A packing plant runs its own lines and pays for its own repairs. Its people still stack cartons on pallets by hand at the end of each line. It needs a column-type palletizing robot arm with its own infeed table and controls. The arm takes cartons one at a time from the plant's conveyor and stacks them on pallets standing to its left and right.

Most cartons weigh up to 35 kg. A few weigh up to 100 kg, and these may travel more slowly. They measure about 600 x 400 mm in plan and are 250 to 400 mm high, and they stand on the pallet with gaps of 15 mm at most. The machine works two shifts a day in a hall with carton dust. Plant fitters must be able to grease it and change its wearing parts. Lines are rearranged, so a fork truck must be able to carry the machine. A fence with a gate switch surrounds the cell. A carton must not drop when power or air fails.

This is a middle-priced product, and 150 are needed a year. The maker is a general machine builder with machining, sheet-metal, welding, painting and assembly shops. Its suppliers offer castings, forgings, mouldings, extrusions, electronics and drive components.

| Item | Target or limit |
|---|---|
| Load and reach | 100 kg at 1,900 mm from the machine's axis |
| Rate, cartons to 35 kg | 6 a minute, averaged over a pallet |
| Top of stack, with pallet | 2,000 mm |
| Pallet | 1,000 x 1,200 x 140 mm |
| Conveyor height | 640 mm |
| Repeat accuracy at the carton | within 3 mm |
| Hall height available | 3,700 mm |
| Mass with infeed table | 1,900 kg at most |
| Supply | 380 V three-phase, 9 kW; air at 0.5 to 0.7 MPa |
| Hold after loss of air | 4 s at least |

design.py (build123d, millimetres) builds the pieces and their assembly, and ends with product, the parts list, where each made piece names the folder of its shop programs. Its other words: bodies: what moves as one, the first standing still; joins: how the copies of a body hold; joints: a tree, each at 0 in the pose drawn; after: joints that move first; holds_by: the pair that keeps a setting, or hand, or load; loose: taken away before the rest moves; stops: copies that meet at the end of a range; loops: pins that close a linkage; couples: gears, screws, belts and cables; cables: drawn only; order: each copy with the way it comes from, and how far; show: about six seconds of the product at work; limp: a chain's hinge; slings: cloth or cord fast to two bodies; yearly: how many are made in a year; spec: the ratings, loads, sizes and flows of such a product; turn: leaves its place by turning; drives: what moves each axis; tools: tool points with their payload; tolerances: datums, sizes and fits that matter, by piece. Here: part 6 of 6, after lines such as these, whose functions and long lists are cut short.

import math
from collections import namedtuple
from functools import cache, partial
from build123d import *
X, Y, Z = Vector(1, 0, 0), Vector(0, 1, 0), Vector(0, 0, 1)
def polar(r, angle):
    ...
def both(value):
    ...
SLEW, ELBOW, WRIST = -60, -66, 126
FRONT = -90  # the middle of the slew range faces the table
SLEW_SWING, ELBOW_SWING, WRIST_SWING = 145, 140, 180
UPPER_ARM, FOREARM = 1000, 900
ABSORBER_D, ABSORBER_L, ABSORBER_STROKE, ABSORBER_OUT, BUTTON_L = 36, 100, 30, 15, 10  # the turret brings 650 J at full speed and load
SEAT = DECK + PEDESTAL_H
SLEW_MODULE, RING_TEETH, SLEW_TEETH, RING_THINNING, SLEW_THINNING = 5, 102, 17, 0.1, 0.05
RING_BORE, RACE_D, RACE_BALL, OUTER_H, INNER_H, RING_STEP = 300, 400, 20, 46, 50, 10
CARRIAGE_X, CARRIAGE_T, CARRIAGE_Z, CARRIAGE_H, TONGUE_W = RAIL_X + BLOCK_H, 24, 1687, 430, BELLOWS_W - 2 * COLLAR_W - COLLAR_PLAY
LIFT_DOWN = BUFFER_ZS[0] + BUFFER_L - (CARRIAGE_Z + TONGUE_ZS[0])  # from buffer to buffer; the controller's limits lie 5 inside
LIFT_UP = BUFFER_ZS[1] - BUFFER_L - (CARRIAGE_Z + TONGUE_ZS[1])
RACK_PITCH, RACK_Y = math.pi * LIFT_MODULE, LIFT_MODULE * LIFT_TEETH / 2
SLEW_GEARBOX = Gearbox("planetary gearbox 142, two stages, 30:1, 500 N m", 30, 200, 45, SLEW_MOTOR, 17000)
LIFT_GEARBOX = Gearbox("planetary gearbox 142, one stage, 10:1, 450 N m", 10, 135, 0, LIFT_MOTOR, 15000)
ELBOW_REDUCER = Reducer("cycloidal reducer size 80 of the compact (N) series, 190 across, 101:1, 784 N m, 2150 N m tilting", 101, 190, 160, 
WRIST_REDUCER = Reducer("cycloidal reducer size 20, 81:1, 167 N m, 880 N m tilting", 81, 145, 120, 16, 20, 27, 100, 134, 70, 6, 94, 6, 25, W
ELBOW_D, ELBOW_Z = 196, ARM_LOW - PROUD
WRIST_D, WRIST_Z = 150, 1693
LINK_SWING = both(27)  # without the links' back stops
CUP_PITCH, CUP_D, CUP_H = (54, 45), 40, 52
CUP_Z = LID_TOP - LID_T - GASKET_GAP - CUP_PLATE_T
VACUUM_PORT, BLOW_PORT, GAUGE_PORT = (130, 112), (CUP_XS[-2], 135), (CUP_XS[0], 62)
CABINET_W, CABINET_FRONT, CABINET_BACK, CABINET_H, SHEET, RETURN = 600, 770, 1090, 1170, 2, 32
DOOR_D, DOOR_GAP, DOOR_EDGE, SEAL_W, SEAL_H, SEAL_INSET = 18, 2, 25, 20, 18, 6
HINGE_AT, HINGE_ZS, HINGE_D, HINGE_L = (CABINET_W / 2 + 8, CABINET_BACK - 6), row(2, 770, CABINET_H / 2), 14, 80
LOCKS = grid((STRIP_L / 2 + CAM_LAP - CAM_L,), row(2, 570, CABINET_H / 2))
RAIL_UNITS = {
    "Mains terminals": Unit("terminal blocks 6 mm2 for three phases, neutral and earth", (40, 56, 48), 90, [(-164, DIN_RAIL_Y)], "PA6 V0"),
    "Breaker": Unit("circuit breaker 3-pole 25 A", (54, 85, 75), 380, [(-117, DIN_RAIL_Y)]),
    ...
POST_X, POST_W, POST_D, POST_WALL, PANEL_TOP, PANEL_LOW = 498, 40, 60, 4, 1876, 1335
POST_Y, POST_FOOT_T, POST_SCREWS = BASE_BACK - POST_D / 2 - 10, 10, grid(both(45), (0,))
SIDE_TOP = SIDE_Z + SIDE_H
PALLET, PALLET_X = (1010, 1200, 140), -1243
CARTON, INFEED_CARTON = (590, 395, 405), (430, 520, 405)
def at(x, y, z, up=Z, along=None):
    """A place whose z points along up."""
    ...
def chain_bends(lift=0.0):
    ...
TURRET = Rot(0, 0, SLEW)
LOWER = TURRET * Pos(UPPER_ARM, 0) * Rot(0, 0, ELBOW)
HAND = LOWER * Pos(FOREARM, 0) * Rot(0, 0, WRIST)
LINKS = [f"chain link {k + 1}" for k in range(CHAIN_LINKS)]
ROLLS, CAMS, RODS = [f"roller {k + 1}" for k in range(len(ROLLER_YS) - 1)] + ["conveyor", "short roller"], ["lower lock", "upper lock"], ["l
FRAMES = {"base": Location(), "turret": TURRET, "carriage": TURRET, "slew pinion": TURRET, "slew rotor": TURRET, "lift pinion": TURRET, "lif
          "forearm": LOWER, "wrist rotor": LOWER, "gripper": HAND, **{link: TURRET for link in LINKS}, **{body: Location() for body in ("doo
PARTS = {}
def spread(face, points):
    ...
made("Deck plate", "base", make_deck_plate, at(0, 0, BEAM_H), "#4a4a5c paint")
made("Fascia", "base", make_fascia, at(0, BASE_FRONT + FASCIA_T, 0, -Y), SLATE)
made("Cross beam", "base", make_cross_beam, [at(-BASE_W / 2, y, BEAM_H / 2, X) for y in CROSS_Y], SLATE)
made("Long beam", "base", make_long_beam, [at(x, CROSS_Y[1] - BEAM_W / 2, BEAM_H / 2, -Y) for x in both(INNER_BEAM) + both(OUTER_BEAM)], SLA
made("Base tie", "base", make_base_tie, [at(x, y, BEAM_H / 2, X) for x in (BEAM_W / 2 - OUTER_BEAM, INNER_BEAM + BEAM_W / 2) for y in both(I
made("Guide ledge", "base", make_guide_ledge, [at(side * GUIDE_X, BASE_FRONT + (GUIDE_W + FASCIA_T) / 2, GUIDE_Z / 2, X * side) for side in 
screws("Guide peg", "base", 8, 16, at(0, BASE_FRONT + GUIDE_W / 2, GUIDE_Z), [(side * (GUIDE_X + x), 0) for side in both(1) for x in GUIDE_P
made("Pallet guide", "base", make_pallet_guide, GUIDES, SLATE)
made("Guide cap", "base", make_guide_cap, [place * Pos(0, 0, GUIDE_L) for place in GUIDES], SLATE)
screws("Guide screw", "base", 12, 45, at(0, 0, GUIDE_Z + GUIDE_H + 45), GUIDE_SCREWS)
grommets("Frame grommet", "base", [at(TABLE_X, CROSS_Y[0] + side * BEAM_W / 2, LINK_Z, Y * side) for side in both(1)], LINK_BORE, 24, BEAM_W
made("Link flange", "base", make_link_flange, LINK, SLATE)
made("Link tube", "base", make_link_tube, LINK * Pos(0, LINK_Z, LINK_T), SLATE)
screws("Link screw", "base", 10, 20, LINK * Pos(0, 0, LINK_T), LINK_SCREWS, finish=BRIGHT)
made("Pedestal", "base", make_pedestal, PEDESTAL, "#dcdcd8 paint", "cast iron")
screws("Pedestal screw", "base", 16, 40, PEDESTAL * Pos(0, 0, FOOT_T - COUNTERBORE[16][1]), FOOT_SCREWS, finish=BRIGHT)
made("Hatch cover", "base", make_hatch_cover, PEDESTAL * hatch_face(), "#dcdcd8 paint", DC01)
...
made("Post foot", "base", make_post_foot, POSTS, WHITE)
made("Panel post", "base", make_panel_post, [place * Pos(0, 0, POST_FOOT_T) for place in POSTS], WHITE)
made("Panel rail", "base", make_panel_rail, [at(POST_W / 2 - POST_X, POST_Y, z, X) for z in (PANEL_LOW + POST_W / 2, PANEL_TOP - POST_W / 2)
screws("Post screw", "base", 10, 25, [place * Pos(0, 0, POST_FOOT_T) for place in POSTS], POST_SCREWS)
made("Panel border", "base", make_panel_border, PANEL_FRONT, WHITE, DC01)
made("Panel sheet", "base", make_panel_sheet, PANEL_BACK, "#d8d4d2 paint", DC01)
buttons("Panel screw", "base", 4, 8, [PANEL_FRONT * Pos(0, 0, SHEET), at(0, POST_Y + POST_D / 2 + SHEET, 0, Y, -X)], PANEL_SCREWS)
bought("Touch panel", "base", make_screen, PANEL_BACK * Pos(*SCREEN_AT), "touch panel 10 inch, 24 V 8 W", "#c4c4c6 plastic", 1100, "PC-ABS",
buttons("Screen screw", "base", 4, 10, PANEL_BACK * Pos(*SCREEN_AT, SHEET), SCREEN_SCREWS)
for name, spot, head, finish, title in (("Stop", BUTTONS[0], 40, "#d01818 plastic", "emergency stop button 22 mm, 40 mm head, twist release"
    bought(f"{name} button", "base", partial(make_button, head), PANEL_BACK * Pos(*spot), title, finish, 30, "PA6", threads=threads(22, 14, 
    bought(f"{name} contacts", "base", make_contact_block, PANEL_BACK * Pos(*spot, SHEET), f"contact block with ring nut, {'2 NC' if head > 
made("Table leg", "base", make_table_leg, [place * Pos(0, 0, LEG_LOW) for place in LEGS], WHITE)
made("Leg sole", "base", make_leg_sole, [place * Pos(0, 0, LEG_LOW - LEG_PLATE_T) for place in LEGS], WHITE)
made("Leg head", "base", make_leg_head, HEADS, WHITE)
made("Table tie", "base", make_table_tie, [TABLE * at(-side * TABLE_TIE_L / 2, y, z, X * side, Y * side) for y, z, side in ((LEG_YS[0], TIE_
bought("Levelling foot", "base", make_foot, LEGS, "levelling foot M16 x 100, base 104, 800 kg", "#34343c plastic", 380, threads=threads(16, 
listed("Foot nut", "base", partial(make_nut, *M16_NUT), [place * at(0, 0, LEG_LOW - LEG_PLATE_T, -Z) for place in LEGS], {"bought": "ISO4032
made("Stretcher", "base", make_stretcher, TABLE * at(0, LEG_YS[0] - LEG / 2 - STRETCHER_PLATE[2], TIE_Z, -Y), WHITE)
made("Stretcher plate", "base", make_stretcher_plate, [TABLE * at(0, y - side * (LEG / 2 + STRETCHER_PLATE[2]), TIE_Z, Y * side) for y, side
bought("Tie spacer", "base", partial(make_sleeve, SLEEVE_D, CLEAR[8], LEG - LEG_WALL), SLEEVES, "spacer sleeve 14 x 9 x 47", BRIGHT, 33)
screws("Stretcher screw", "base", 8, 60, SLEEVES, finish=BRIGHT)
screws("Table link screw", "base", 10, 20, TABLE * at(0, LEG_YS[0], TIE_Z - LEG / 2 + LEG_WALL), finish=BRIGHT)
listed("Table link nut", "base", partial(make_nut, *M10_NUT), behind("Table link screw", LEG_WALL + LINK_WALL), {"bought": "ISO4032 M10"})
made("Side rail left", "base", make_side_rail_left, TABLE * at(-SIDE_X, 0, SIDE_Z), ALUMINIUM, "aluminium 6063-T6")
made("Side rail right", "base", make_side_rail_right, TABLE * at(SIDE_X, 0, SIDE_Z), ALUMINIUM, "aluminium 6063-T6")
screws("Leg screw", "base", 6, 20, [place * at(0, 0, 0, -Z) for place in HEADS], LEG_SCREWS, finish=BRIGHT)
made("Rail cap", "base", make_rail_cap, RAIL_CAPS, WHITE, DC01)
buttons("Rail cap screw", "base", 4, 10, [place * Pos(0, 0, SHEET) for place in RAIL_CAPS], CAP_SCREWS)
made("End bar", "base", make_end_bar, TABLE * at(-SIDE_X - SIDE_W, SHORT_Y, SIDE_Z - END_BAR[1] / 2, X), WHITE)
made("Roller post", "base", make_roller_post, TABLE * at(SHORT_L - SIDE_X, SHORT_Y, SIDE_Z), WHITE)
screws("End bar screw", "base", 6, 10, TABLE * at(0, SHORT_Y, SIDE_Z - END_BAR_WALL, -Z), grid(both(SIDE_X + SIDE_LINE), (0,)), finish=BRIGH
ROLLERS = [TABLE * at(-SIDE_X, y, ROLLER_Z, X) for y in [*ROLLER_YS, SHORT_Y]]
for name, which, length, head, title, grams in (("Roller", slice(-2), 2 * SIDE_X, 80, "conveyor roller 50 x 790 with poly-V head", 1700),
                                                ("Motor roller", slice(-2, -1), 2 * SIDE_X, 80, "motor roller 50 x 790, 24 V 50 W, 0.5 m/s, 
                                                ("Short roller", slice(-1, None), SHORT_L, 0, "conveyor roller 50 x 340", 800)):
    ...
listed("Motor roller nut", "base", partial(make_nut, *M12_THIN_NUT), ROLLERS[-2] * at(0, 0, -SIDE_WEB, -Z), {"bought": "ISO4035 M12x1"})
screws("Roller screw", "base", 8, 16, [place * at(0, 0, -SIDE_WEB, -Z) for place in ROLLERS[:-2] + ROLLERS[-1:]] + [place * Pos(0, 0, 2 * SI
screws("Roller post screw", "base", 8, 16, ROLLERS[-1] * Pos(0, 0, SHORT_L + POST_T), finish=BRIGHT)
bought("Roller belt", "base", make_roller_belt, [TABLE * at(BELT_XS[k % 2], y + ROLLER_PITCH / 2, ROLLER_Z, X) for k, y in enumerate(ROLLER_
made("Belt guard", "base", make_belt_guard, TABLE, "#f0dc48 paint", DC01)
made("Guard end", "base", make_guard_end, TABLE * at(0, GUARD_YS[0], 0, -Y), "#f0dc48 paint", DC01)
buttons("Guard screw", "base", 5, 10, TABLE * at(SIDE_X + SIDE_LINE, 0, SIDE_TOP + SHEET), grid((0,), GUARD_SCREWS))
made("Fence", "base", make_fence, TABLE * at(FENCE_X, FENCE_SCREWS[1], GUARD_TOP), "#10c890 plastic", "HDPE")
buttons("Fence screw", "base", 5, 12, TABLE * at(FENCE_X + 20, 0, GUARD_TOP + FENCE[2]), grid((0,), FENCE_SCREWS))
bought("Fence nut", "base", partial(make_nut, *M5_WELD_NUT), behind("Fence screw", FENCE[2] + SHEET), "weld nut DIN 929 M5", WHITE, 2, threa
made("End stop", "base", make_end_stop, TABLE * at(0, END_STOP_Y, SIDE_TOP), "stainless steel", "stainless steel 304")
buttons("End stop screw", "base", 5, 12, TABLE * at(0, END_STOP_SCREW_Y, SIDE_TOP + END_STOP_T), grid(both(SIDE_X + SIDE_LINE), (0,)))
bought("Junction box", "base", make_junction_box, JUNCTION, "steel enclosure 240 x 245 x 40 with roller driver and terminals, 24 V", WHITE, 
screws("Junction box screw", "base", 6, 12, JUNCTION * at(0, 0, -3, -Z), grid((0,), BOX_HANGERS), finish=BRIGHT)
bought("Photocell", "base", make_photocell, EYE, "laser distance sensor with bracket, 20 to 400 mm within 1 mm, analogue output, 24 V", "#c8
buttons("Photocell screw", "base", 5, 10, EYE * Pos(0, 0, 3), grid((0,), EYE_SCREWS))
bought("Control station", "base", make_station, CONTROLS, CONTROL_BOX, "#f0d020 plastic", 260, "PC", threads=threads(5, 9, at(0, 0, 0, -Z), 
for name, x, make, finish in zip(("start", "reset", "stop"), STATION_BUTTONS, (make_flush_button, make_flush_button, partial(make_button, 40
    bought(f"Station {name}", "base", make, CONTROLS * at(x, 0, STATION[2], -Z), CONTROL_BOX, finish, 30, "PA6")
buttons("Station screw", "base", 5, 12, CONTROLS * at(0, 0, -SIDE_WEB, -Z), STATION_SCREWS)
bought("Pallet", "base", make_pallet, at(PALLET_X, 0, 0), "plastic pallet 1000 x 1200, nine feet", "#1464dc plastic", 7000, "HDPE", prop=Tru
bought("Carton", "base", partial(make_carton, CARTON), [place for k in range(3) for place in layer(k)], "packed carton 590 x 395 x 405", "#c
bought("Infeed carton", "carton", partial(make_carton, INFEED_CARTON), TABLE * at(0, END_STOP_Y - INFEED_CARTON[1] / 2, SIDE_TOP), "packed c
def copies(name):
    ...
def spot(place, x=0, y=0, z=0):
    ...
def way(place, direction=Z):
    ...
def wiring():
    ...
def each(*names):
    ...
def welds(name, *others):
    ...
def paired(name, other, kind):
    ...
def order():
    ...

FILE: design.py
def joins():
    """The welds are MAG fillets; the fence's nuts are projection-welded, and the backplate's studs stud-welded."""
    pressed = {"Turntable-1": ("Column dowel",), "Rack pad-1": ("Rack dowel",), "Carriage plate-1": ("Root dowel", "Block dowel"), "Forearm boss-1": ("Elbow carrier dowel",),
               "Tool flange-1": ("Wrist carrier dowel", "Stem dowel")}
    cartons = list(zip(each("Carton"), PARTS["Carton"].places))
    resting = [[a, b, "rests"] for k, (a, p) in enumerate(cartons[5:]) for b, q in cartons[k // 5 * 5:k // 5 * 5 + 5] if (p.position - q.position).length < 620]
    return [
        *[weld for name in ("Fascia", "Cross beam", "Long beam", "Base tie") for weld in welds(name, "Deck plate-1")], *welds("Guide ledge", "Cross beam-1"), *welds("Long beam", *each("Cross beam")),
        *paired("Guide cap", "Pallet guide", "weld"), *welds("Link tube", "Link flange-1"), *paired("Fork pocket", "Fork plate", "weld"), *welds("Gear skirt", "Turntable-1"), *welds("Stop chock", "Turntable-1"),
        *[weld for name in ("Column flange", "Column cap", "Hoist boss", "Rail pad", "Rack pad", "End plate", "Buffer seat") for weld in welds(name, "Column tube-1")], *paired("Buffer seat", "End plate", "weld"),
        *welds("Cover back", "Cover side near-1", "Cover side far-1"), *[weld for name in ("Fixed", "Moving") for weld in welds(f"{name} hood", f"{name} hood plate-1", f"{name} hood end-1")],
        *[weld for name in ("Arm top", "Arm bottom") for weld in welds(name, *each("Arm side near", "Arm side far"))],
        *[weld for name in ("Arm root", "Elbow housing") for weld in welds(name, *each("Arm side near", "Arm side far", "Arm top", "Arm bottom"))],
        *[weld for name in ("Forearm top", "Forearm bottom") for weld in welds(name, *each("Forearm side", "Forearm side far"))],
        *[weld for name in ("Forearm boss", "Wrist housing") for weld in welds(name, *each("Forearm side", "Forearm side far", "Forearm top", "Forearm bottom"))],
        *welds("Stem tube", "Stem flange-1", "Stem sole-1"), *welds("Stem gusset", "Stem tube-1", "Stem sole-1"), *welds("Cabinet shell", "Cabinet floor-1", "Cabinet roof-1"),
        *welds("Backplate stud", "Cabinet shell-1"), *[[copy, "DIN rail-1", "snap"] for copy in each(*RAIL_UNITS)], *welds("Cage end", "Resistor cage-1"), *welds("Stretcher plate", "Stretcher-1"),
        *paired("Post foot", "Panel post", "weld"), *welds("Panel rail", *each("Panel post")), *paired("Leg sole", "Table leg", "weld"), *paired("Leg head", "Table leg", "weld"),
        *[[f"Table tie-{tie}", f"Table leg-{leg + k}", "weld"] for tie, leg in ((1, 1), (2, 2), (3, 1)) for k in (0, 2)], *welds("Roller post", "End bar-1"),
        *welds("Door strip", "Cabinet shell-1"), *welds("Fence nut", "Belt guard-1"), *welds("Guard end", "Belt guard-1"), *welds("Buffer lug", "Forearm top-1"), *welds("Stop pad", "Arm bottom-1"),
        *welds("Hinge pin half", "Cabinet shell-1"), *welds("Hinge eye half", "Cabinet door-1"), ["Door seal-1", "Cabinet door-1", "glue"],
        *[[pin, seat, "press"] for seat, names in pressed.items() for pin in each(*names)], ["Ring dowel-1", "Turntable-1", "press"], ["Ring dowel-2", "Slewing ring inner-1", "press"],
        *[[f"{name} bellows-1", frame, "glue"] for name, frame in zip(("Lower", "Lower", "Upper", "Upper"), each("Bellows frame"))],
        *[[carton, "Pallet-1", "rests"] for carton, _ in cartons[:5]], *resting,
    ]


def hinge(name, parent, child, place, limits=None):
    return {"name": name, "type": "hinge", "on": parent, "moves": child, "at": place.position, "axis": way(place), **({"range": limits} if limits else {})}


def reduction(axis, joint, ratio, fast, slow):
    return {"follows": f"{axis.lower()} rotor", "drive": joint, "ratio": ratio, "between": [f"{axis} {fast}-1", f"{axis} {slow}-1"], "unit": True}


def drive(axis, rated, peak, speed, brake=False):
    return {"joint": axis.lower(), "by": [f"{axis} motor stator-1", f"{axis} motor rotor-1"], "rated": rated, "peak": peak, "speed": speed, "brake": brake}


def door_swing():
    """The door opens until its face meets the rounded corner of the panel's post."""
    r = 2 * POST_WALL
    x, y = POST_X - POST_W / 2 + r - HINGE_AT[0], POST_Y + POST_D / 2 - r - HINGE_AT[1]
    return round(180 - math.degrees(math.atan2(y, x) + math.asin((CABINET_BACK + DOOR_D - HINGE_AT[1] + r) / math.hypot(x, y))), 1)

# ---- One cycle: the carton is lifted off the table and swung a quarter turn about a point, onto a corner of the stack
PICK, CARTON_POLE, CARTON_TURN, HEADROOM = round(SIDE_TOP + INFEED_CARTON[2] - CUP_Z + CUP_H), Vector(465, -125), -90, 60
PLACE = PICK + PALLET[2] + 3 * CARTON[2] - SIDE_TOP


def eased(count):
    return [(1 - math.cos(math.pi * k / count)) / 2 for k in range(1, count + 1)]


def stroke(start, end, seconds, loaded=False):
    shares, steps = eased(3 + abs(end - start) // 120), []
    for lift in (round(start + (end - start) * share, 1) for share in shares):
        links = {link: round(now - drawn, 2) for link, now, drawn in zip(LINKS, chain_bends(lift), chain_bends()) if link not in (LINKS[0], LINKS[-2])}
        steps.append({"move": {"lift": lift, **({"carton.slide": round(lift - PICK, 1)} if loaded else {}), **links}, "seconds": round(seconds / len(shares), 3), "steady": True})
    return steps


def carry(seconds, count=10):
    """Slew, elbow and wrist keep the gripper on the carton."""
    steps = []
    for turn in (CARTON_TURN * share for share in eased(count)):
        point = CARTON_POLE + (HAND.position - CARTON_POLE).rotate(Axis.Z, turn)
        elbow = -math.degrees(math.acos((point.length**2 - UPPER_ARM**2 - FOREARM**2) / (2 * UPPER_ARM * FOREARM)))
        along, across = polar(FOREARM, elbow)
        slew = math.degrees(math.atan2(point.Y, point.X) - math.atan2(across, UPPER_ARM + along)) % -360
        angles = {"slew": slew - SLEW, "elbow": elbow - ELBOW, "wrist": turn - (slew - SLEW) - (elbow - ELBOW), "carton.turn": turn}
        steps.append({"move": {name: round(angle, 2) for name, angle in angles.items()}, "seconds": round(seconds / count, 3), "steady": True})
    return steps


if __name__ == "__main__":
    assembly = Compound(children=[
        *copies("Deck plate"),  # Deck plate
        *copies("Fascia"),  # Fascia
        *copies("Cross beam"),  # Cross beam
        *copies("Long beam"),  # Long beam
        *copies("Base tie"),  # Base tie
        *copies("Guide ledge"),  # Guide ledge
        *copies("Guide peg"),  # Guide peg
        *copies("Pallet guide"),  # Pallet guide
        *copies("Guide cap"),  # Guide cap
        *copies("Guide screw"),  # Guide screw
        *copies("Frame grommet"),  # Frame grommet
        *copies("Link flange"),  # Link flange
        *copies("Link tube"),  # Link tube
        *copies("Link screw"),  # Link screw
        *copies("Pedestal"),  # Pedestal
        *copies("Pedestal screw"),  # Pedestal screw
        *copies("Hatch cover"),  # Hatch cover
        *copies("Hatch screw"),  # Hatch screw
        *copies("Fork plate"),  # Fork plate
        *copies("Fork pocket"),  # Fork pocket
        *copies("Fork screw"),  # Fork screw
        *copies("Slew buffer"),  # Slew buffer
        *copies("Slew buffer rod"),  # Slew buffer rod
        *copies("Slew buffer nut"),  # Slew buffer nut
        *copies("Slewing ring outer"),  # Slewing ring outer
        *copies("Slewing ring inner"),  # Slewing ring inner
        *copies("Outer ring screw"),  # Outer ring screw
        *copies("Turntable"),  # Turntable
        *copies("Stop chock"),  # Stop chock
        *copies("Gear skirt"),  # Gear skirt
        *copies("Inner ring screw"),  # Inner ring screw
        *copies("Ring dowel"),  # Ring dowel
        *copies("Slew stop"),  # Slew stop
        *copies("Slew stop screw"),  # Slew stop screw
        *copies("Slew gearbox housing"),  # Slew gearbox housing
        *copies("Slew motor adapter"),  # Slew motor adapter
        *copies("Slew adapter screw"),  # Slew adapter screw
        *copies("Slew gearbox output"),  # Slew gearbox output
        *copies("Slew gearbox sun"),  # Slew gearbox sun
        *copies("Slew set screw"),  # Slew set screw
        *copies("Slew gearbox screw"),  # Slew gearbox screw
        *copies("Slew pinion"),  # Slew pinion
        *copies("Slew pinion washer"),  # Slew pinion washer
        *copies("Slew pinion screw"),  # Slew pinion screw
        *copies("Slew motor stator"),  # Slew motor stator
        *copies("Slew motor rotor"),  # Slew motor rotor
        *copies("Slew motor brake"),  # Slew motor brake
        *copies("Slew motor encoder"),  # Slew motor encoder
        *copies("Slew motor plug"),  # Slew motor plug
        *copies("Slew motor screw"),  # Slew motor screw
        *copies("Column flange"),  # Column flange
        *copies("Column tube"),  # Column tube
        *copies("Column cap"),  # Column cap
        *copies("Rail pad"),  # Rail pad
        *copies("Rack pad"),  # Rack pad
        *copies("End plate"),  # End plate
        *copies("Buffer seat"),  # Buffer seat
        *copies("Column screw"),  # Column screw
        *copies("Column dowel"),  # Column dowel
        *copies("Ring nipple"),  # Ring nipple
        *copies("Key way plug"),  # Key way plug
        *copies("Hoist boss"),  # Hoist boss
        *copies("Hoist ring"),  # Hoist ring
        *copies("Column grommet"),  # Column grommet
        *copies("Lift rail"),  # Lift rail
        *copies("Lift block"),  # Lift block
        *copies("Block nipple"),  # Block nipple
        *copies("Rail screw"),  # Rail screw
        *copies("Lift rack"),  # Lift rack
        *copies("Rack screw"),  # Rack screw
        *copies("Rack dowel"),  # Rack dowel
        *copies("Lift buffer"),  # Lift buffer
        *copies("Cover side near"),  # Cover side near
        *copies("Cover side far"),  # Cover side far
        *copies("Cover back"),  # Cover back
        *copies("Cover screw"),  # Cover screw
        *copies("Carriage plate"),  # Carriage plate
        *copies("Carriage screw"),  # Carriage screw
        *copies("Lift striker"),  # Lift striker
        *copies("Striker screw"),  # Striker screw
        *copies("Block dowel"),  # Block dowel
        *copies("Rack greaser"),  # Rack greaser
        *copies("Greaser pad"),  # Greaser pad
        *copies("Rack nipple"),  # Rack nipple
        *copies("Carriage cheek"),  # Carriage cheek
        *copies("Cheek screw"),  # Cheek screw
        *copies("Lift gearbox housing"),  # Lift gearbox housing
        *copies("Lift motor adapter"),  # Lift motor adapter
        *copies("Lift adapter screw"),  # Lift adapter screw
        *copies("Lift gearbox output"),  # Lift gearbox output
        *copies("Lift gearbox sun"),  # Lift gearbox sun
        *copies("Lift set screw"),  # Lift set screw
        *copies("Lift gearbox screw"),  # Lift gearbox screw
        *copies("Lift pinion"),  # Lift pinion
        *copies("Lift pinion washer"),  # Lift pinion washer
        *copies("Lift pinion screw"),  # Lift pinion screw
        *copies("Lift motor stator"),  # Lift motor stator
        *copies("Lift motor rotor"),  # Lift motor rotor
        *copies("Lift motor brake"),  # Lift motor brake
        *copies("Lift motor encoder"),  # Lift motor encoder
        *copies("Lift motor plug"),  # Lift motor plug
        *copies("Lift motor screw"),  # Lift motor screw
        *copies("Lower bellows"),  # Lower bellows
        *copies("Upper bellows"),  # Upper bellows
        *copies("Bellows frame"),  # Bellows frame
        *copies("Bellows screw"),  # Bellows screw
        *copies("Chain link"),  # Chain link
        *copies("Fixed chain bracket"),  # Fixed chain bracket
        *copies("Moving chain bracket"),  # Moving chain bracket
        *copies("Chain pivot"),  # Chain pivot
        *copies("Fixed hood plate"),  # Fixed hood plate
        *copies("Fixed hood"),  # Fixed hood
        *copies("Fixed hood end"),  # Fixed hood end
        *copies("Fixed hood screw"),  # Fixed hood screw
        *copies("Fixed chain screw"),  # Fixed chain screw
        *copies("Moving hood plate"),  # Moving hood plate
        *copies("Moving hood"),  # Moving hood
        *copies("Moving hood end"),  # Moving hood end
        *copies("Moving hood screw"),  # Moving hood screw
        *copies("Moving chain screw"),  # Moving chain screw
        *copies("Arm root"),  # Arm root
        *copies("Arm side near"),  # Arm side near
        *copies("Arm side far"),  # Arm side far
        *copies("Arm top"),  # Arm top
        *copies("Arm bottom"),  # Arm bottom
        *copies("Elbow housing"),  # Elbow housing
        *copies("Root screw"),  # Root screw
        *copies("Root dowel"),  # Root dowel
        *copies("Port cover"),  # Port cover
        *copies("Port screw"),  # Port screw
        *copies("Arm conduit fitting"),  # Arm conduit fitting
        *copies("Cable bush"),  # Cable bush
        *copies("Elbow gland"),  # Elbow gland
        *copies("Arm grommet"),  # Arm grommet
        *copies("Stop pad"),  # Stop pad
        *copies("Elbow stop"),  # Elbow stop
        *copies("Elbow stop screw"),  # Elbow stop screw
        *copies("Elbow reducer case"),  # Elbow reducer case
        *copies("Elbow main bearing"),  # Elbow main bearing
        *copies("Elbow shaft seal"),  # Elbow shaft seal
        *copies("Elbow O-ring"),  # Elbow O-ring
        *copies("Elbow reducer carrier"),  # Elbow reducer carrier
        *copies("Elbow input gear"),  # Elbow input gear
        *copies("Elbow gear screw"),  # Elbow gear screw
        *copies("Elbow case screw"),  # Elbow case screw
        *copies("Elbow carrier dowel"),  # Elbow carrier dowel
        *copies("Elbow drain plug"),  # Elbow drain plug
        *copies("Elbow motor seal"),  # Elbow motor seal
        *copies("Elbow carrier screw"),  # Elbow carrier screw
        *copies("Elbow motor stator"),  # Elbow motor stator
        *copies("Elbow motor rotor"),  # Elbow motor rotor
        *copies("Elbow motor encoder"),  # Elbow motor encoder
        *copies("Elbow motor plug"),  # Elbow motor plug
        *copies("Elbow motor screw"),  # Elbow motor screw
        *copies("Elbow nipple"),  # Elbow nipple
        *copies("Forearm boss"),  # Forearm boss
        *copies("Forearm side"),  # Forearm side
        *copies("Forearm side far"),  # Forearm side far
        *copies("Hand cover"),  # Hand cover
        *copies("Hand cover screw"),  # Hand cover screw
        *copies("Forearm top"),  # Forearm top
        *copies("Forearm bottom"),  # Forearm bottom
        *copies("Wrist housing"),  # Wrist housing
        *copies("Boss cover"),  # Boss cover
        *copies("Boss cover screw"),  # Boss cover screw
        *copies("Buffer lug"),  # Buffer lug
        *copies("Elbow buffer"),  # Elbow buffer
        *copies("Elbow buffer screw"),  # Elbow buffer screw
        *copies("Forearm conduit fitting"),  # Forearm conduit fitting
        *copies("Wrist gland"),  # Wrist gland
        *copies("Wrist reducer case"),  # Wrist reducer case
        *copies("Wrist main bearing"),  # Wrist main bearing
        *copies("Wrist shaft seal"),  # Wrist shaft seal
        *copies("Wrist O-ring"),  # Wrist O-ring
        *copies("Wrist reducer carrier"),  # Wrist reducer carrier
        *copies("Wrist input gear"),  # Wrist input gear
        *copies("Wrist gear screw"),  # Wrist gear screw
        *copies("Wrist case screw"),  # Wrist case screw
        *copies("Wrist carrier dowel"),  # Wrist carrier dowel
        *copies("Wrist drain plug"),  # Wrist drain plug
        *copies("Wrist motor seal"),  # Wrist motor seal
        *copies("Wrist carrier screw"),  # Wrist carrier screw
        *copies("Wrist motor stator"),  # Wrist motor stator
        *copies("Wrist motor rotor"),  # Wrist motor rotor
        *copies("Wrist motor encoder"),  # Wrist motor encoder
        *copies("Wrist motor plug"),  # Wrist motor plug
        *copies("Wrist motor screw"),  # Wrist motor screw
        *copies("Wrist nipple"),  # Wrist nipple
        *copies("Tool flange"),  # Tool flange
        *copies("Stem flange"),  # Stem flange
        *copies("Stem tube"),  # Stem tube
        *copies("Stem gusset"),  # Stem gusset
        *copies("Stem sole"),  # Stem sole
        *copies("Stem screw"),  # Stem screw
        *copies("Stem dowel"),  # Stem dowel
        *copies("Gripper bar"),  # Gripper bar
        *copies("Gripper lid"),  # Gripper lid
        *copies("Gripper gasket"),  # Gripper gasket
        *copies("Gasket spacer"),  # Gasket spacer
        *copies("Cup plate"),  # Cup plate
        *copies("Sole screw"),  # Sole screw
        *copies("Bar screw"),  # Bar screw
        *copies("Lid screw"),  # Lid screw
        *copies("Cup stem"),  # Cup stem
        *copies("Suction cup"),  # Suction cup
        *copies("Valve shelf"),  # Valve shelf
        *copies("Shelf screw"),  # Shelf screw
        *copies("Gripper conduit fitting"),  # Gripper conduit fitting
        *copies("Conduit nut"),  # Conduit nut
        *copies("Ejector"),  # Ejector
        *copies("Ejector screw"),  # Ejector screw
        *copies("Air valve"),  # Air valve
        *copies("Blow-off valve"),  # Blow-off valve
        *copies("Valve screw"),  # Valve screw
        *copies("Vacuum fitting"),  # Vacuum fitting
        *copies("Blow-off fitting"),  # Blow-off fitting
        *copies("Vacuum gauge"),  # Vacuum gauge
        *copies("Sensor bracket"),  # Sensor bracket
        *copies("Bracket screw"),  # Bracket screw
        *copies("Carton sensor"),  # Carton sensor
        *copies("Sensor screw"),  # Sensor screw
        *copies("Gripper lamp base"),  # Gripper lamp base
        *copies("Gripper lamp green"),  # Gripper lamp green
        *copies("Gripper lamp amber"),  # Gripper lamp amber
        *copies("Gripper lamp red"),  # Gripper lamp red
        *copies("Cabinet floor"),  # Cabinet floor
        *copies("Cabinet shell"),  # Cabinet shell
        *copies("Cabinet roof"),  # Cabinet roof
        *copies("Cabinet door"),  # Cabinet door
        *copies("Hinge pin half"),  # Hinge pin half
        *copies("Hinge eye half"),  # Hinge eye half
        *copies("Door seal"),  # Door seal
        *copies("Lock housing"),  # Lock housing
        *copies("Lock nut"),  # Lock nut
        *copies("Lock cam"),  # Lock cam
        *copies("Cable entry"),  # Cable entry
        *copies("Entry screw"),  # Entry screw
        *copies("Backplate"),  # Backplate
        *copies("Backplate stud"),  # Backplate stud
        *copies("Backplate spacer"),  # Backplate spacer
        *copies("Backplate nut"),  # Backplate nut
        *copies("Cabinet screw"),  # Cabinet screw
        *copies("Door strip"),  # Door strip
        *copies("Large drive"),  # Large drive
        *copies("Small drive"),  # Small drive
        *copies("Motion controller"),  # Motion controller
        *copies("Mains filter"),  # Mains filter
        *copies("Power supply"),  # Power supply
        *copies("Unit screw"),  # Unit screw
        *copies("DIN rail"),  # DIN rail
        *copies("DIN rail screw"),  # DIN rail screw
        *copies("Mains terminals"),  # Mains terminals
        *copies("Breaker"),  # Breaker
        *copies("Contactor"),  # Contactor
        *copies("Safety relay"),  # Safety relay
        *copies("Hold-up module"),  # Hold-up module
        *copies("Control terminals"),  # Control terminals
        *copies("End bracket"),  # End bracket
        *copies("Braking resistor"),  # Braking resistor
        *copies("Resistor screw"),  # Resistor screw
        *copies("Resistor cage"),  # Resistor cage
        *copies("Cage end"),  # Cage end
        *copies("Cage screw"),  # Cage screw
        *copies("Board standoff"),  # Board standoff
        *copies("Relay board"),  # Relay board
        *copies("Board screw"),  # Board screw
        *copies("Cabinet fan"),  # Cabinet fan
        *copies("Fan screw"),  # Fan screw
        *copies("Fan nut"),  # Fan nut
        *copies("Air filter"),  # Air filter
        *copies("Filter screw"),  # Filter screw
        *copies("Filter nut"),  # Filter nut
        *copies("Air regulator"),  # Air regulator
        *copies("Regulator screw"),  # Regulator screw
        *copies("Regulator nut"),  # Regulator nut
        *copies("Air receiver"),  # Air receiver
        *copies("Receiver screw"),  # Receiver screw
        *copies("Deck grommet"),  # Deck grommet
        *copies("Isolator"),  # Isolator
        *copies("Isolator handle"),  # Isolator handle
        *copies("Isolator screw"),  # Isolator screw
        *copies("Cabinet gland"),  # Cabinet gland
        *copies("Gland nut"),  # Gland nut
        *copies("Tower base"),  # Tower base
        *copies("Tower green"),  # Tower green
        *copies("Tower amber"),  # Tower amber
        *copies("Tower red"),  # Tower red
        *copies("Tower cap"),  # Tower cap
        *copies("Tower screw"),  # Tower screw
        *copies("Tower nut"),  # Tower nut
        *copies("Earth nut"),  # Earth nut
        *copies("Earth stud"),  # Earth stud
        *copies("Post foot"),  # Post foot
        *copies("Panel post"),  # Panel post
        *copies("Panel rail"),  # Panel rail
        *copies("Post screw"),  # Post screw
        *copies("Panel border"),  # Panel border
        *copies("Panel sheet"),  # Panel sheet
        *copies("Panel screw"),  # Panel screw
        *copies("Touch panel"),  # Touch panel
        *copies("Screen screw"),  # Screen screw
        *copies("Stop button"),  # Stop button
        *copies("Stop contacts"),  # Stop contacts
        *copies("Start button"),  # Start button
        *copies("Start contacts"),  # Start contacts
        *copies("Table leg"),  # Table leg
        *copies("Leg sole"),  # Leg sole
        *copies("Leg head"),  # Leg head
        *copies("Table tie"),  # Table tie
        *copies("Levelling foot"),  # Levelling foot
        *copies("Foot nut"),  # Foot nut
        *copies("Stretcher"),  # Stretcher
        *copies("Stretcher plate"),  # Stretcher plate
        *copies("Tie spacer"),  # Tie spacer
        *copies("Stretcher screw"),  # Stretcher screw
        *copies("Table link screw"),  # Table link screw
        *copies("Table link nut"),  # Table link nut
        *copies("Side rail left"),  # Side rail left
        *copies("Side rail right"),  # Side rail right
        *copies("Leg screw"),  # Leg screw
        *copies("Rail cap"),  # Rail cap
        *copies("Rail cap screw"),  # Rail cap screw
        *copies("End bar"),  # End bar
        *copies("Roller post"),  # Roller post
        *copies("End bar screw"),  # End bar screw
        *copies("Roller"),  # Roller
        *copies("Roller spindle"),  # Roller spindle
        *copies("Motor roller"),  # Motor roller
        *copies("Motor roller spindle"),  # Motor roller spindle
        *copies("Short roller"),  # Short roller
        *copies("Short roller spindle"),  # Short roller spindle
        *copies("Motor roller nut"),  # Motor roller nut
        *copies("Roller screw"),  # Roller screw
        *copies("Roller post screw"),  # Roller post screw
        *copies("Roller belt"),  # Roller belt
        *copies("Belt guard"),  # Belt guard
        *copies("Guard end"),  # Guard end
        *copies("Guard screw"),  # Guard screw
        *copies("Fence"),  # Fence
        *copies("Fence screw"),  # Fence screw
        *copies("Fence nut"),  # Fence nut
        *copies("End stop"),  # End stop
        *copies("End stop screw"),  # End stop screw
        *copies("Junction box"),  # Junction box
        *copies("Junction box screw"),  # Junction box screw
        *copies("Photocell"),  # Photocell
        *copies("Photocell screw"),  # Photocell screw
        *copies("Control station"),  # Control station
        *copies("Station stop"),  # Station stop
        *copies("Station reset"),  # Station reset
        *copies("Station start"),  # Station start
        *copies("Station screw"),  # Station screw
        *copies("Pallet"),  # Pallet
        *copies("Carton"),  # Carton
        *copies("Infeed carton"),  # Infeed carton
    ])

product = {
    "name": "Four-axis column palletizer",
    "yearly": 150,

    "pieces": {name: part.entry for name, part in PARTS.items()},
    "bodies": {body: [copy for name, part in PARTS.items() for copy, owner in zip(each(name), part.bodies) if owner == body] for body in FRAMES},
    "joins": joins(),
    # Each of these pairs is aligned, screwed tight, drilled and reamed for its two dowels in one pass, and marked as a pair; the side that slips on is then reamed to the pin's size.
    # The bought rack is pinned in the same way, through its pre-drilled holes, once it is screwed against its shoulder.
    "tolerances": {"together": [["Turntable", "Column flange"], ["Carriage plate", "Arm root"], ["Tool flange", "Stem flange"]]},
    "joints": [
        hinge("slew", "base", "turret", at(0, 0, SEAT + OUTER_H / 2), [FRONT - SLEW + swing for swing in both(SLEW_SWING)]),
        {"name": "lift", "type": "slide", "on": "turret", "moves": "carriage", "at": spot(TURRET, CARRIAGE_X, 0, CARRIAGE_Z), "axis": Z, "range": [LIFT_DOWN, LIFT_UP]},
        hinge("elbow", "carriage", "forearm", LOWER * Pos(0, 0, ELBOW_Z), [swing - ELBOW for swing in both(ELBOW_SWING)]),
        hinge("wrist", "forearm", "gripper", HAND * Pos(0, 0, WRIST_Z), [swing - WRIST for swing in both(WRIST_SWING)]),
        hinge("slew pinion", "turret", "slew pinion", TURRET * SLEW_DRIVE),
        hinge("slew rotor", "turret", "slew rotor", TURRET * SLEW_DRIVE * Pos(0, 0, SLEW_GEARBOX.length)),
        hinge("lift pinion", "carriage", "lift pinion", TURRET * LIFT_DRIVE),
        hinge("lift rotor", "carriage", "lift rotor", TURRET * LIFT_DRIVE * Pos(0, 0, LIFT_GEARBOX.length)),
        hinge("elbow rotor", "carriage", "elbow rotor", TURRET * ELBOW_DRIVE * Pos(0, 0, ELBOW_REDUCER.room)),
        hinge("wrist rotor", "forearm", "wrist rotor", LOWER * WRIST_DRIVE * Pos(0, 0, WRIST_REDUCER.room)),
        *[{**hinge(link, parent, link, TURRET * pin, [end - bend for end in LINK_SWING]), "limp": True} for parent, link, pin, bend in zip(["turret", *LINKS], LINKS, PINS, chain_bends())],
        *[hinge(body, "base", body, place) for body, place in zip(ROLLS, ROLLERS)],
        *[{"name": body, "type": "slide", "on": "base", "moves": body, "at": place.position, "axis": way(place, -Z), "range": [0, ABSORBER_STROKE]} for body, place in zip(RODS, ABSORBERS)],
        {**hinge("door", "base", "door", HINGES[0] * at(0, 0, 0, -Z), [0, door_swing()]), "after": {cam: 90 for cam in CAMS}, "holds_by": "hand"},
        *[{**hinge(cam, "door", cam, place, [0, 90]), "holds_by": [insert, housing]} for cam, place, insert, housing in zip(CAMS, spread(DOOR, LOCKS), each("Lock cam"), each("Lock housing"))],
        {"name": "carton", "type": "turn-slide", "on": "base", "moves": "carton", "at": CARTON_POLE + Z * SIDE_TOP, "axis": Z, "loose": True,
         "range": {"slide": [0, PLACE - PICK + HEADROOM], "turn": [CARTON_TURN, 0]}, "after": {"lift": PLACE + HEADROOM + 10, "carton.slide": PLACE - PICK + HEADROOM}},
    ],
    "loops": [{"between": [LINKS[-1], "carriage"], "at": spot(TURRET * PINS[-1]), "axis": way(TURRET * CHAIN)}],
    "stops": [*[{"joint": "lift", "at": end, "between": [striker, buffer]} for end, striker, buffer in zip((LIFT_DOWN, LIFT_UP), each("Lift striker"), each("Lift buffer"))],
              {"joint": "door", "at": door_swing(), "between": ["Cabinet door-1", "Panel post-2"]}],
    "couples": [
        {"follows": "slew pinion", "drive": "slew", "ratio": RING_TEETH / SLEW_TEETH, "between": ["Slew pinion-1", "Slewing ring outer-1"]},
        reduction("Slew", "slew pinion", SLEW_GEARBOX.ratio, "gearbox sun", "gearbox output"),
        {"follows": "lift pinion", "drive": "lift", "ratio": -math.degrees(1 / RACK_Y), "between": ["Lift pinion-1", "Lift rack-1"]},
        reduction("Lift", "lift pinion", LIFT_GEARBOX.ratio, "gearbox sun", "gearbox output"),
        reduction("Elbow", "elbow", ELBOW_REDUCER.ratio, "input gear", "reducer carrier"),
        reduction("Wrist", "wrist", WRIST_REDUCER.ratio, "input gear", "reducer carrier"),
        *[{"follows": ROLLS[k], "drive": ROLLS[k + 1], "between": each("Roller", "Motor roller")[k:k + 2], "belt": belt} for k, belt in reversed(list(enumerate(each("Roller belt"))))],
    ],
    # The ratings are the motors' through their gearing, and the peaks are limited to what the reducers bear. The controller lifts a carton only when the vacuum switch
    # reads twice the hold that the worst cup needs. The speeds hold for cartons to 40 kg: 19 N on an outer cup, which holds 42 N at -60 kPa.
    # Heavier ones, to 100 kg, need -80 kPa (56 N), and so a lined or wrapped top. They run at half of each speed, 1.3 m/s and 1 m/s2 in all at the tool, and stop at 0.8 m/s2
    # within 1.7 s: 28 N on a corner cup, 1500 N m on the elbow's bearings. If a drive or a brake's lead fails and the slew brake closes at speed, that cup carries 47 N.
    "drives": [drive("Slew", 1500, 3000, 80, True), drive("Lift", 5000, 12000, 800, True), drive("Elbow", 410, 1000, 120), drive("Wrist", 160, 410, 180),
               {"joint": "conveyor", "by": ["Motor roller spindle-1", "Motor roller-1"], "rated": 2, "peak": 5, "speed": 1140, "brake": False}],
    "tools": [{"on": "Cup plate-1", "at": spot(HAND, 0, 0, CUP_Z - CUP_H), "payload_kg": 100}],
    "slings": [[copy, "turret", "carriage"] for copy in each("Lower bellows", "Upper bellows")],
    # Rails: 380 V three-phase, 25 A: inlet gland, mains terminals, isolator, breaker, filter, two contactors in series, the four drives' power stages (4 mm2).
    #        The neutral goes from its terminal to the power supply. Earth: from its terminal to a stud in the deck, on to backplate, door and filter; by each motor's cable to its link.
    #        24 V, 10 of 14.6 A, from the power supply before the contactors, through the hold-up module to the fused control terminals: the logic of all four drives (0.8 A each),
    #        which keeps bus and encoders up through every stop, controller, safety relay, contactor coils, relay board, touch panel, fan, sensors. The module carries all this for 4 s.
    #        24 V through an auxiliary contact of each contactor in series: both brakes (out and back at the relay board's seventh plug), and the motor roller (2.1 A).
    #        Air, 0.6 MPa: regulator with shut-off and pressure switch, receiver, 10 mm tube through every joint, air valve, ejector, non-return valve, vacuum channels, cups.
    #        The air valve stays as it was last set: on the ejector, from touch-down on, or on the shut blow-off valve, so that no air flows. That valve opens for 0.2 s to let go.
    #        If the air fails, the switch reports it, and the receiver feeds the ejector for the 5 s in which the carton is set down.
    # Slew motor 6 A (11 peak) and lift motor 9 A (22 peak): a large drive and a braking resistor each, orange 2.5 mm2 cable with brake pair; the relay board switches both brakes, 1 A each.
    # Elbow motor 3 A (8 peak) and wrist motor 2.2 A (6 peak): a small drive each, orange 1 mm2 cable; without power the drive shorts the windings. Each encoder: its drive, by a green cable.
    # The three valve coils, vacuum switch and carton sensor: relay board and controller, by the grey cable; the gripper's lamp shows suction, vacuum and carton. Tower: relay board.
    # Motor roller: the junction box, by one black cable from the controller and one from the contactors.
    # The rollers square the carton against the end stop, and the controller shifts the pick by that much.
    # The stop loop has two channels: both stop buttons, the gate switch of the cell's fence, both resistors' thermal switches, and the hold-up module's supply-lost contact.
    # When it opens (stop category 1), the safety relay's instant contact has the controller ramp all axes down; without mains the drives do so on the energy of the motion.
    # After 2 s its delayed outputs take the torque off all four drives and drop both contactors, which closes the brakes, stops the rollers and cuts off the resistors; the vacuum stays on.
    # Only the station's reset button arms the relay again, on its release; its stop and reset have a third black cable. The cell is run from the station, outside the fence;
    # the panel stands inside and serves for setting up, with the gate open and the drives off.
    # The contactors' mirror contacts lie in the relay's feedback loop, and the controller tries each brake against its motor at every start.
    "cables": wiring(),
    "order": order(),
    "show": [*stroke(0, PICK, 0.7), *stroke(PICK, PLACE + HEADROOM, 1.6, True), *carry(2), *stroke(PLACE + HEADROOM, PLACE, 0.4, True), *stroke(PLACE, PLACE + HEADROOM, 0.3),
             {"move": {"slew": 0, "elbow": 0, "wrist": 0, "conveyor": -1080}, "seconds": 1.8}, *stroke(PLACE + HEADROOM, 0, 1.1)],
    "spec": {
        "grams": 1600000 + 80000,
        "volts": 380,
        "watts": 9000,
        "flows": [{"of": "air", "bar": 0.9, "in": start, "out": spot(HAND * LID, *VACUUM_PORT, 30), "bore": bore} for start, bore in ((spot(HAND * CUPS[0], z=-20), 5), (spot(HAND * LID, *VACUUM_PORT, -8), 16))],
    },
}
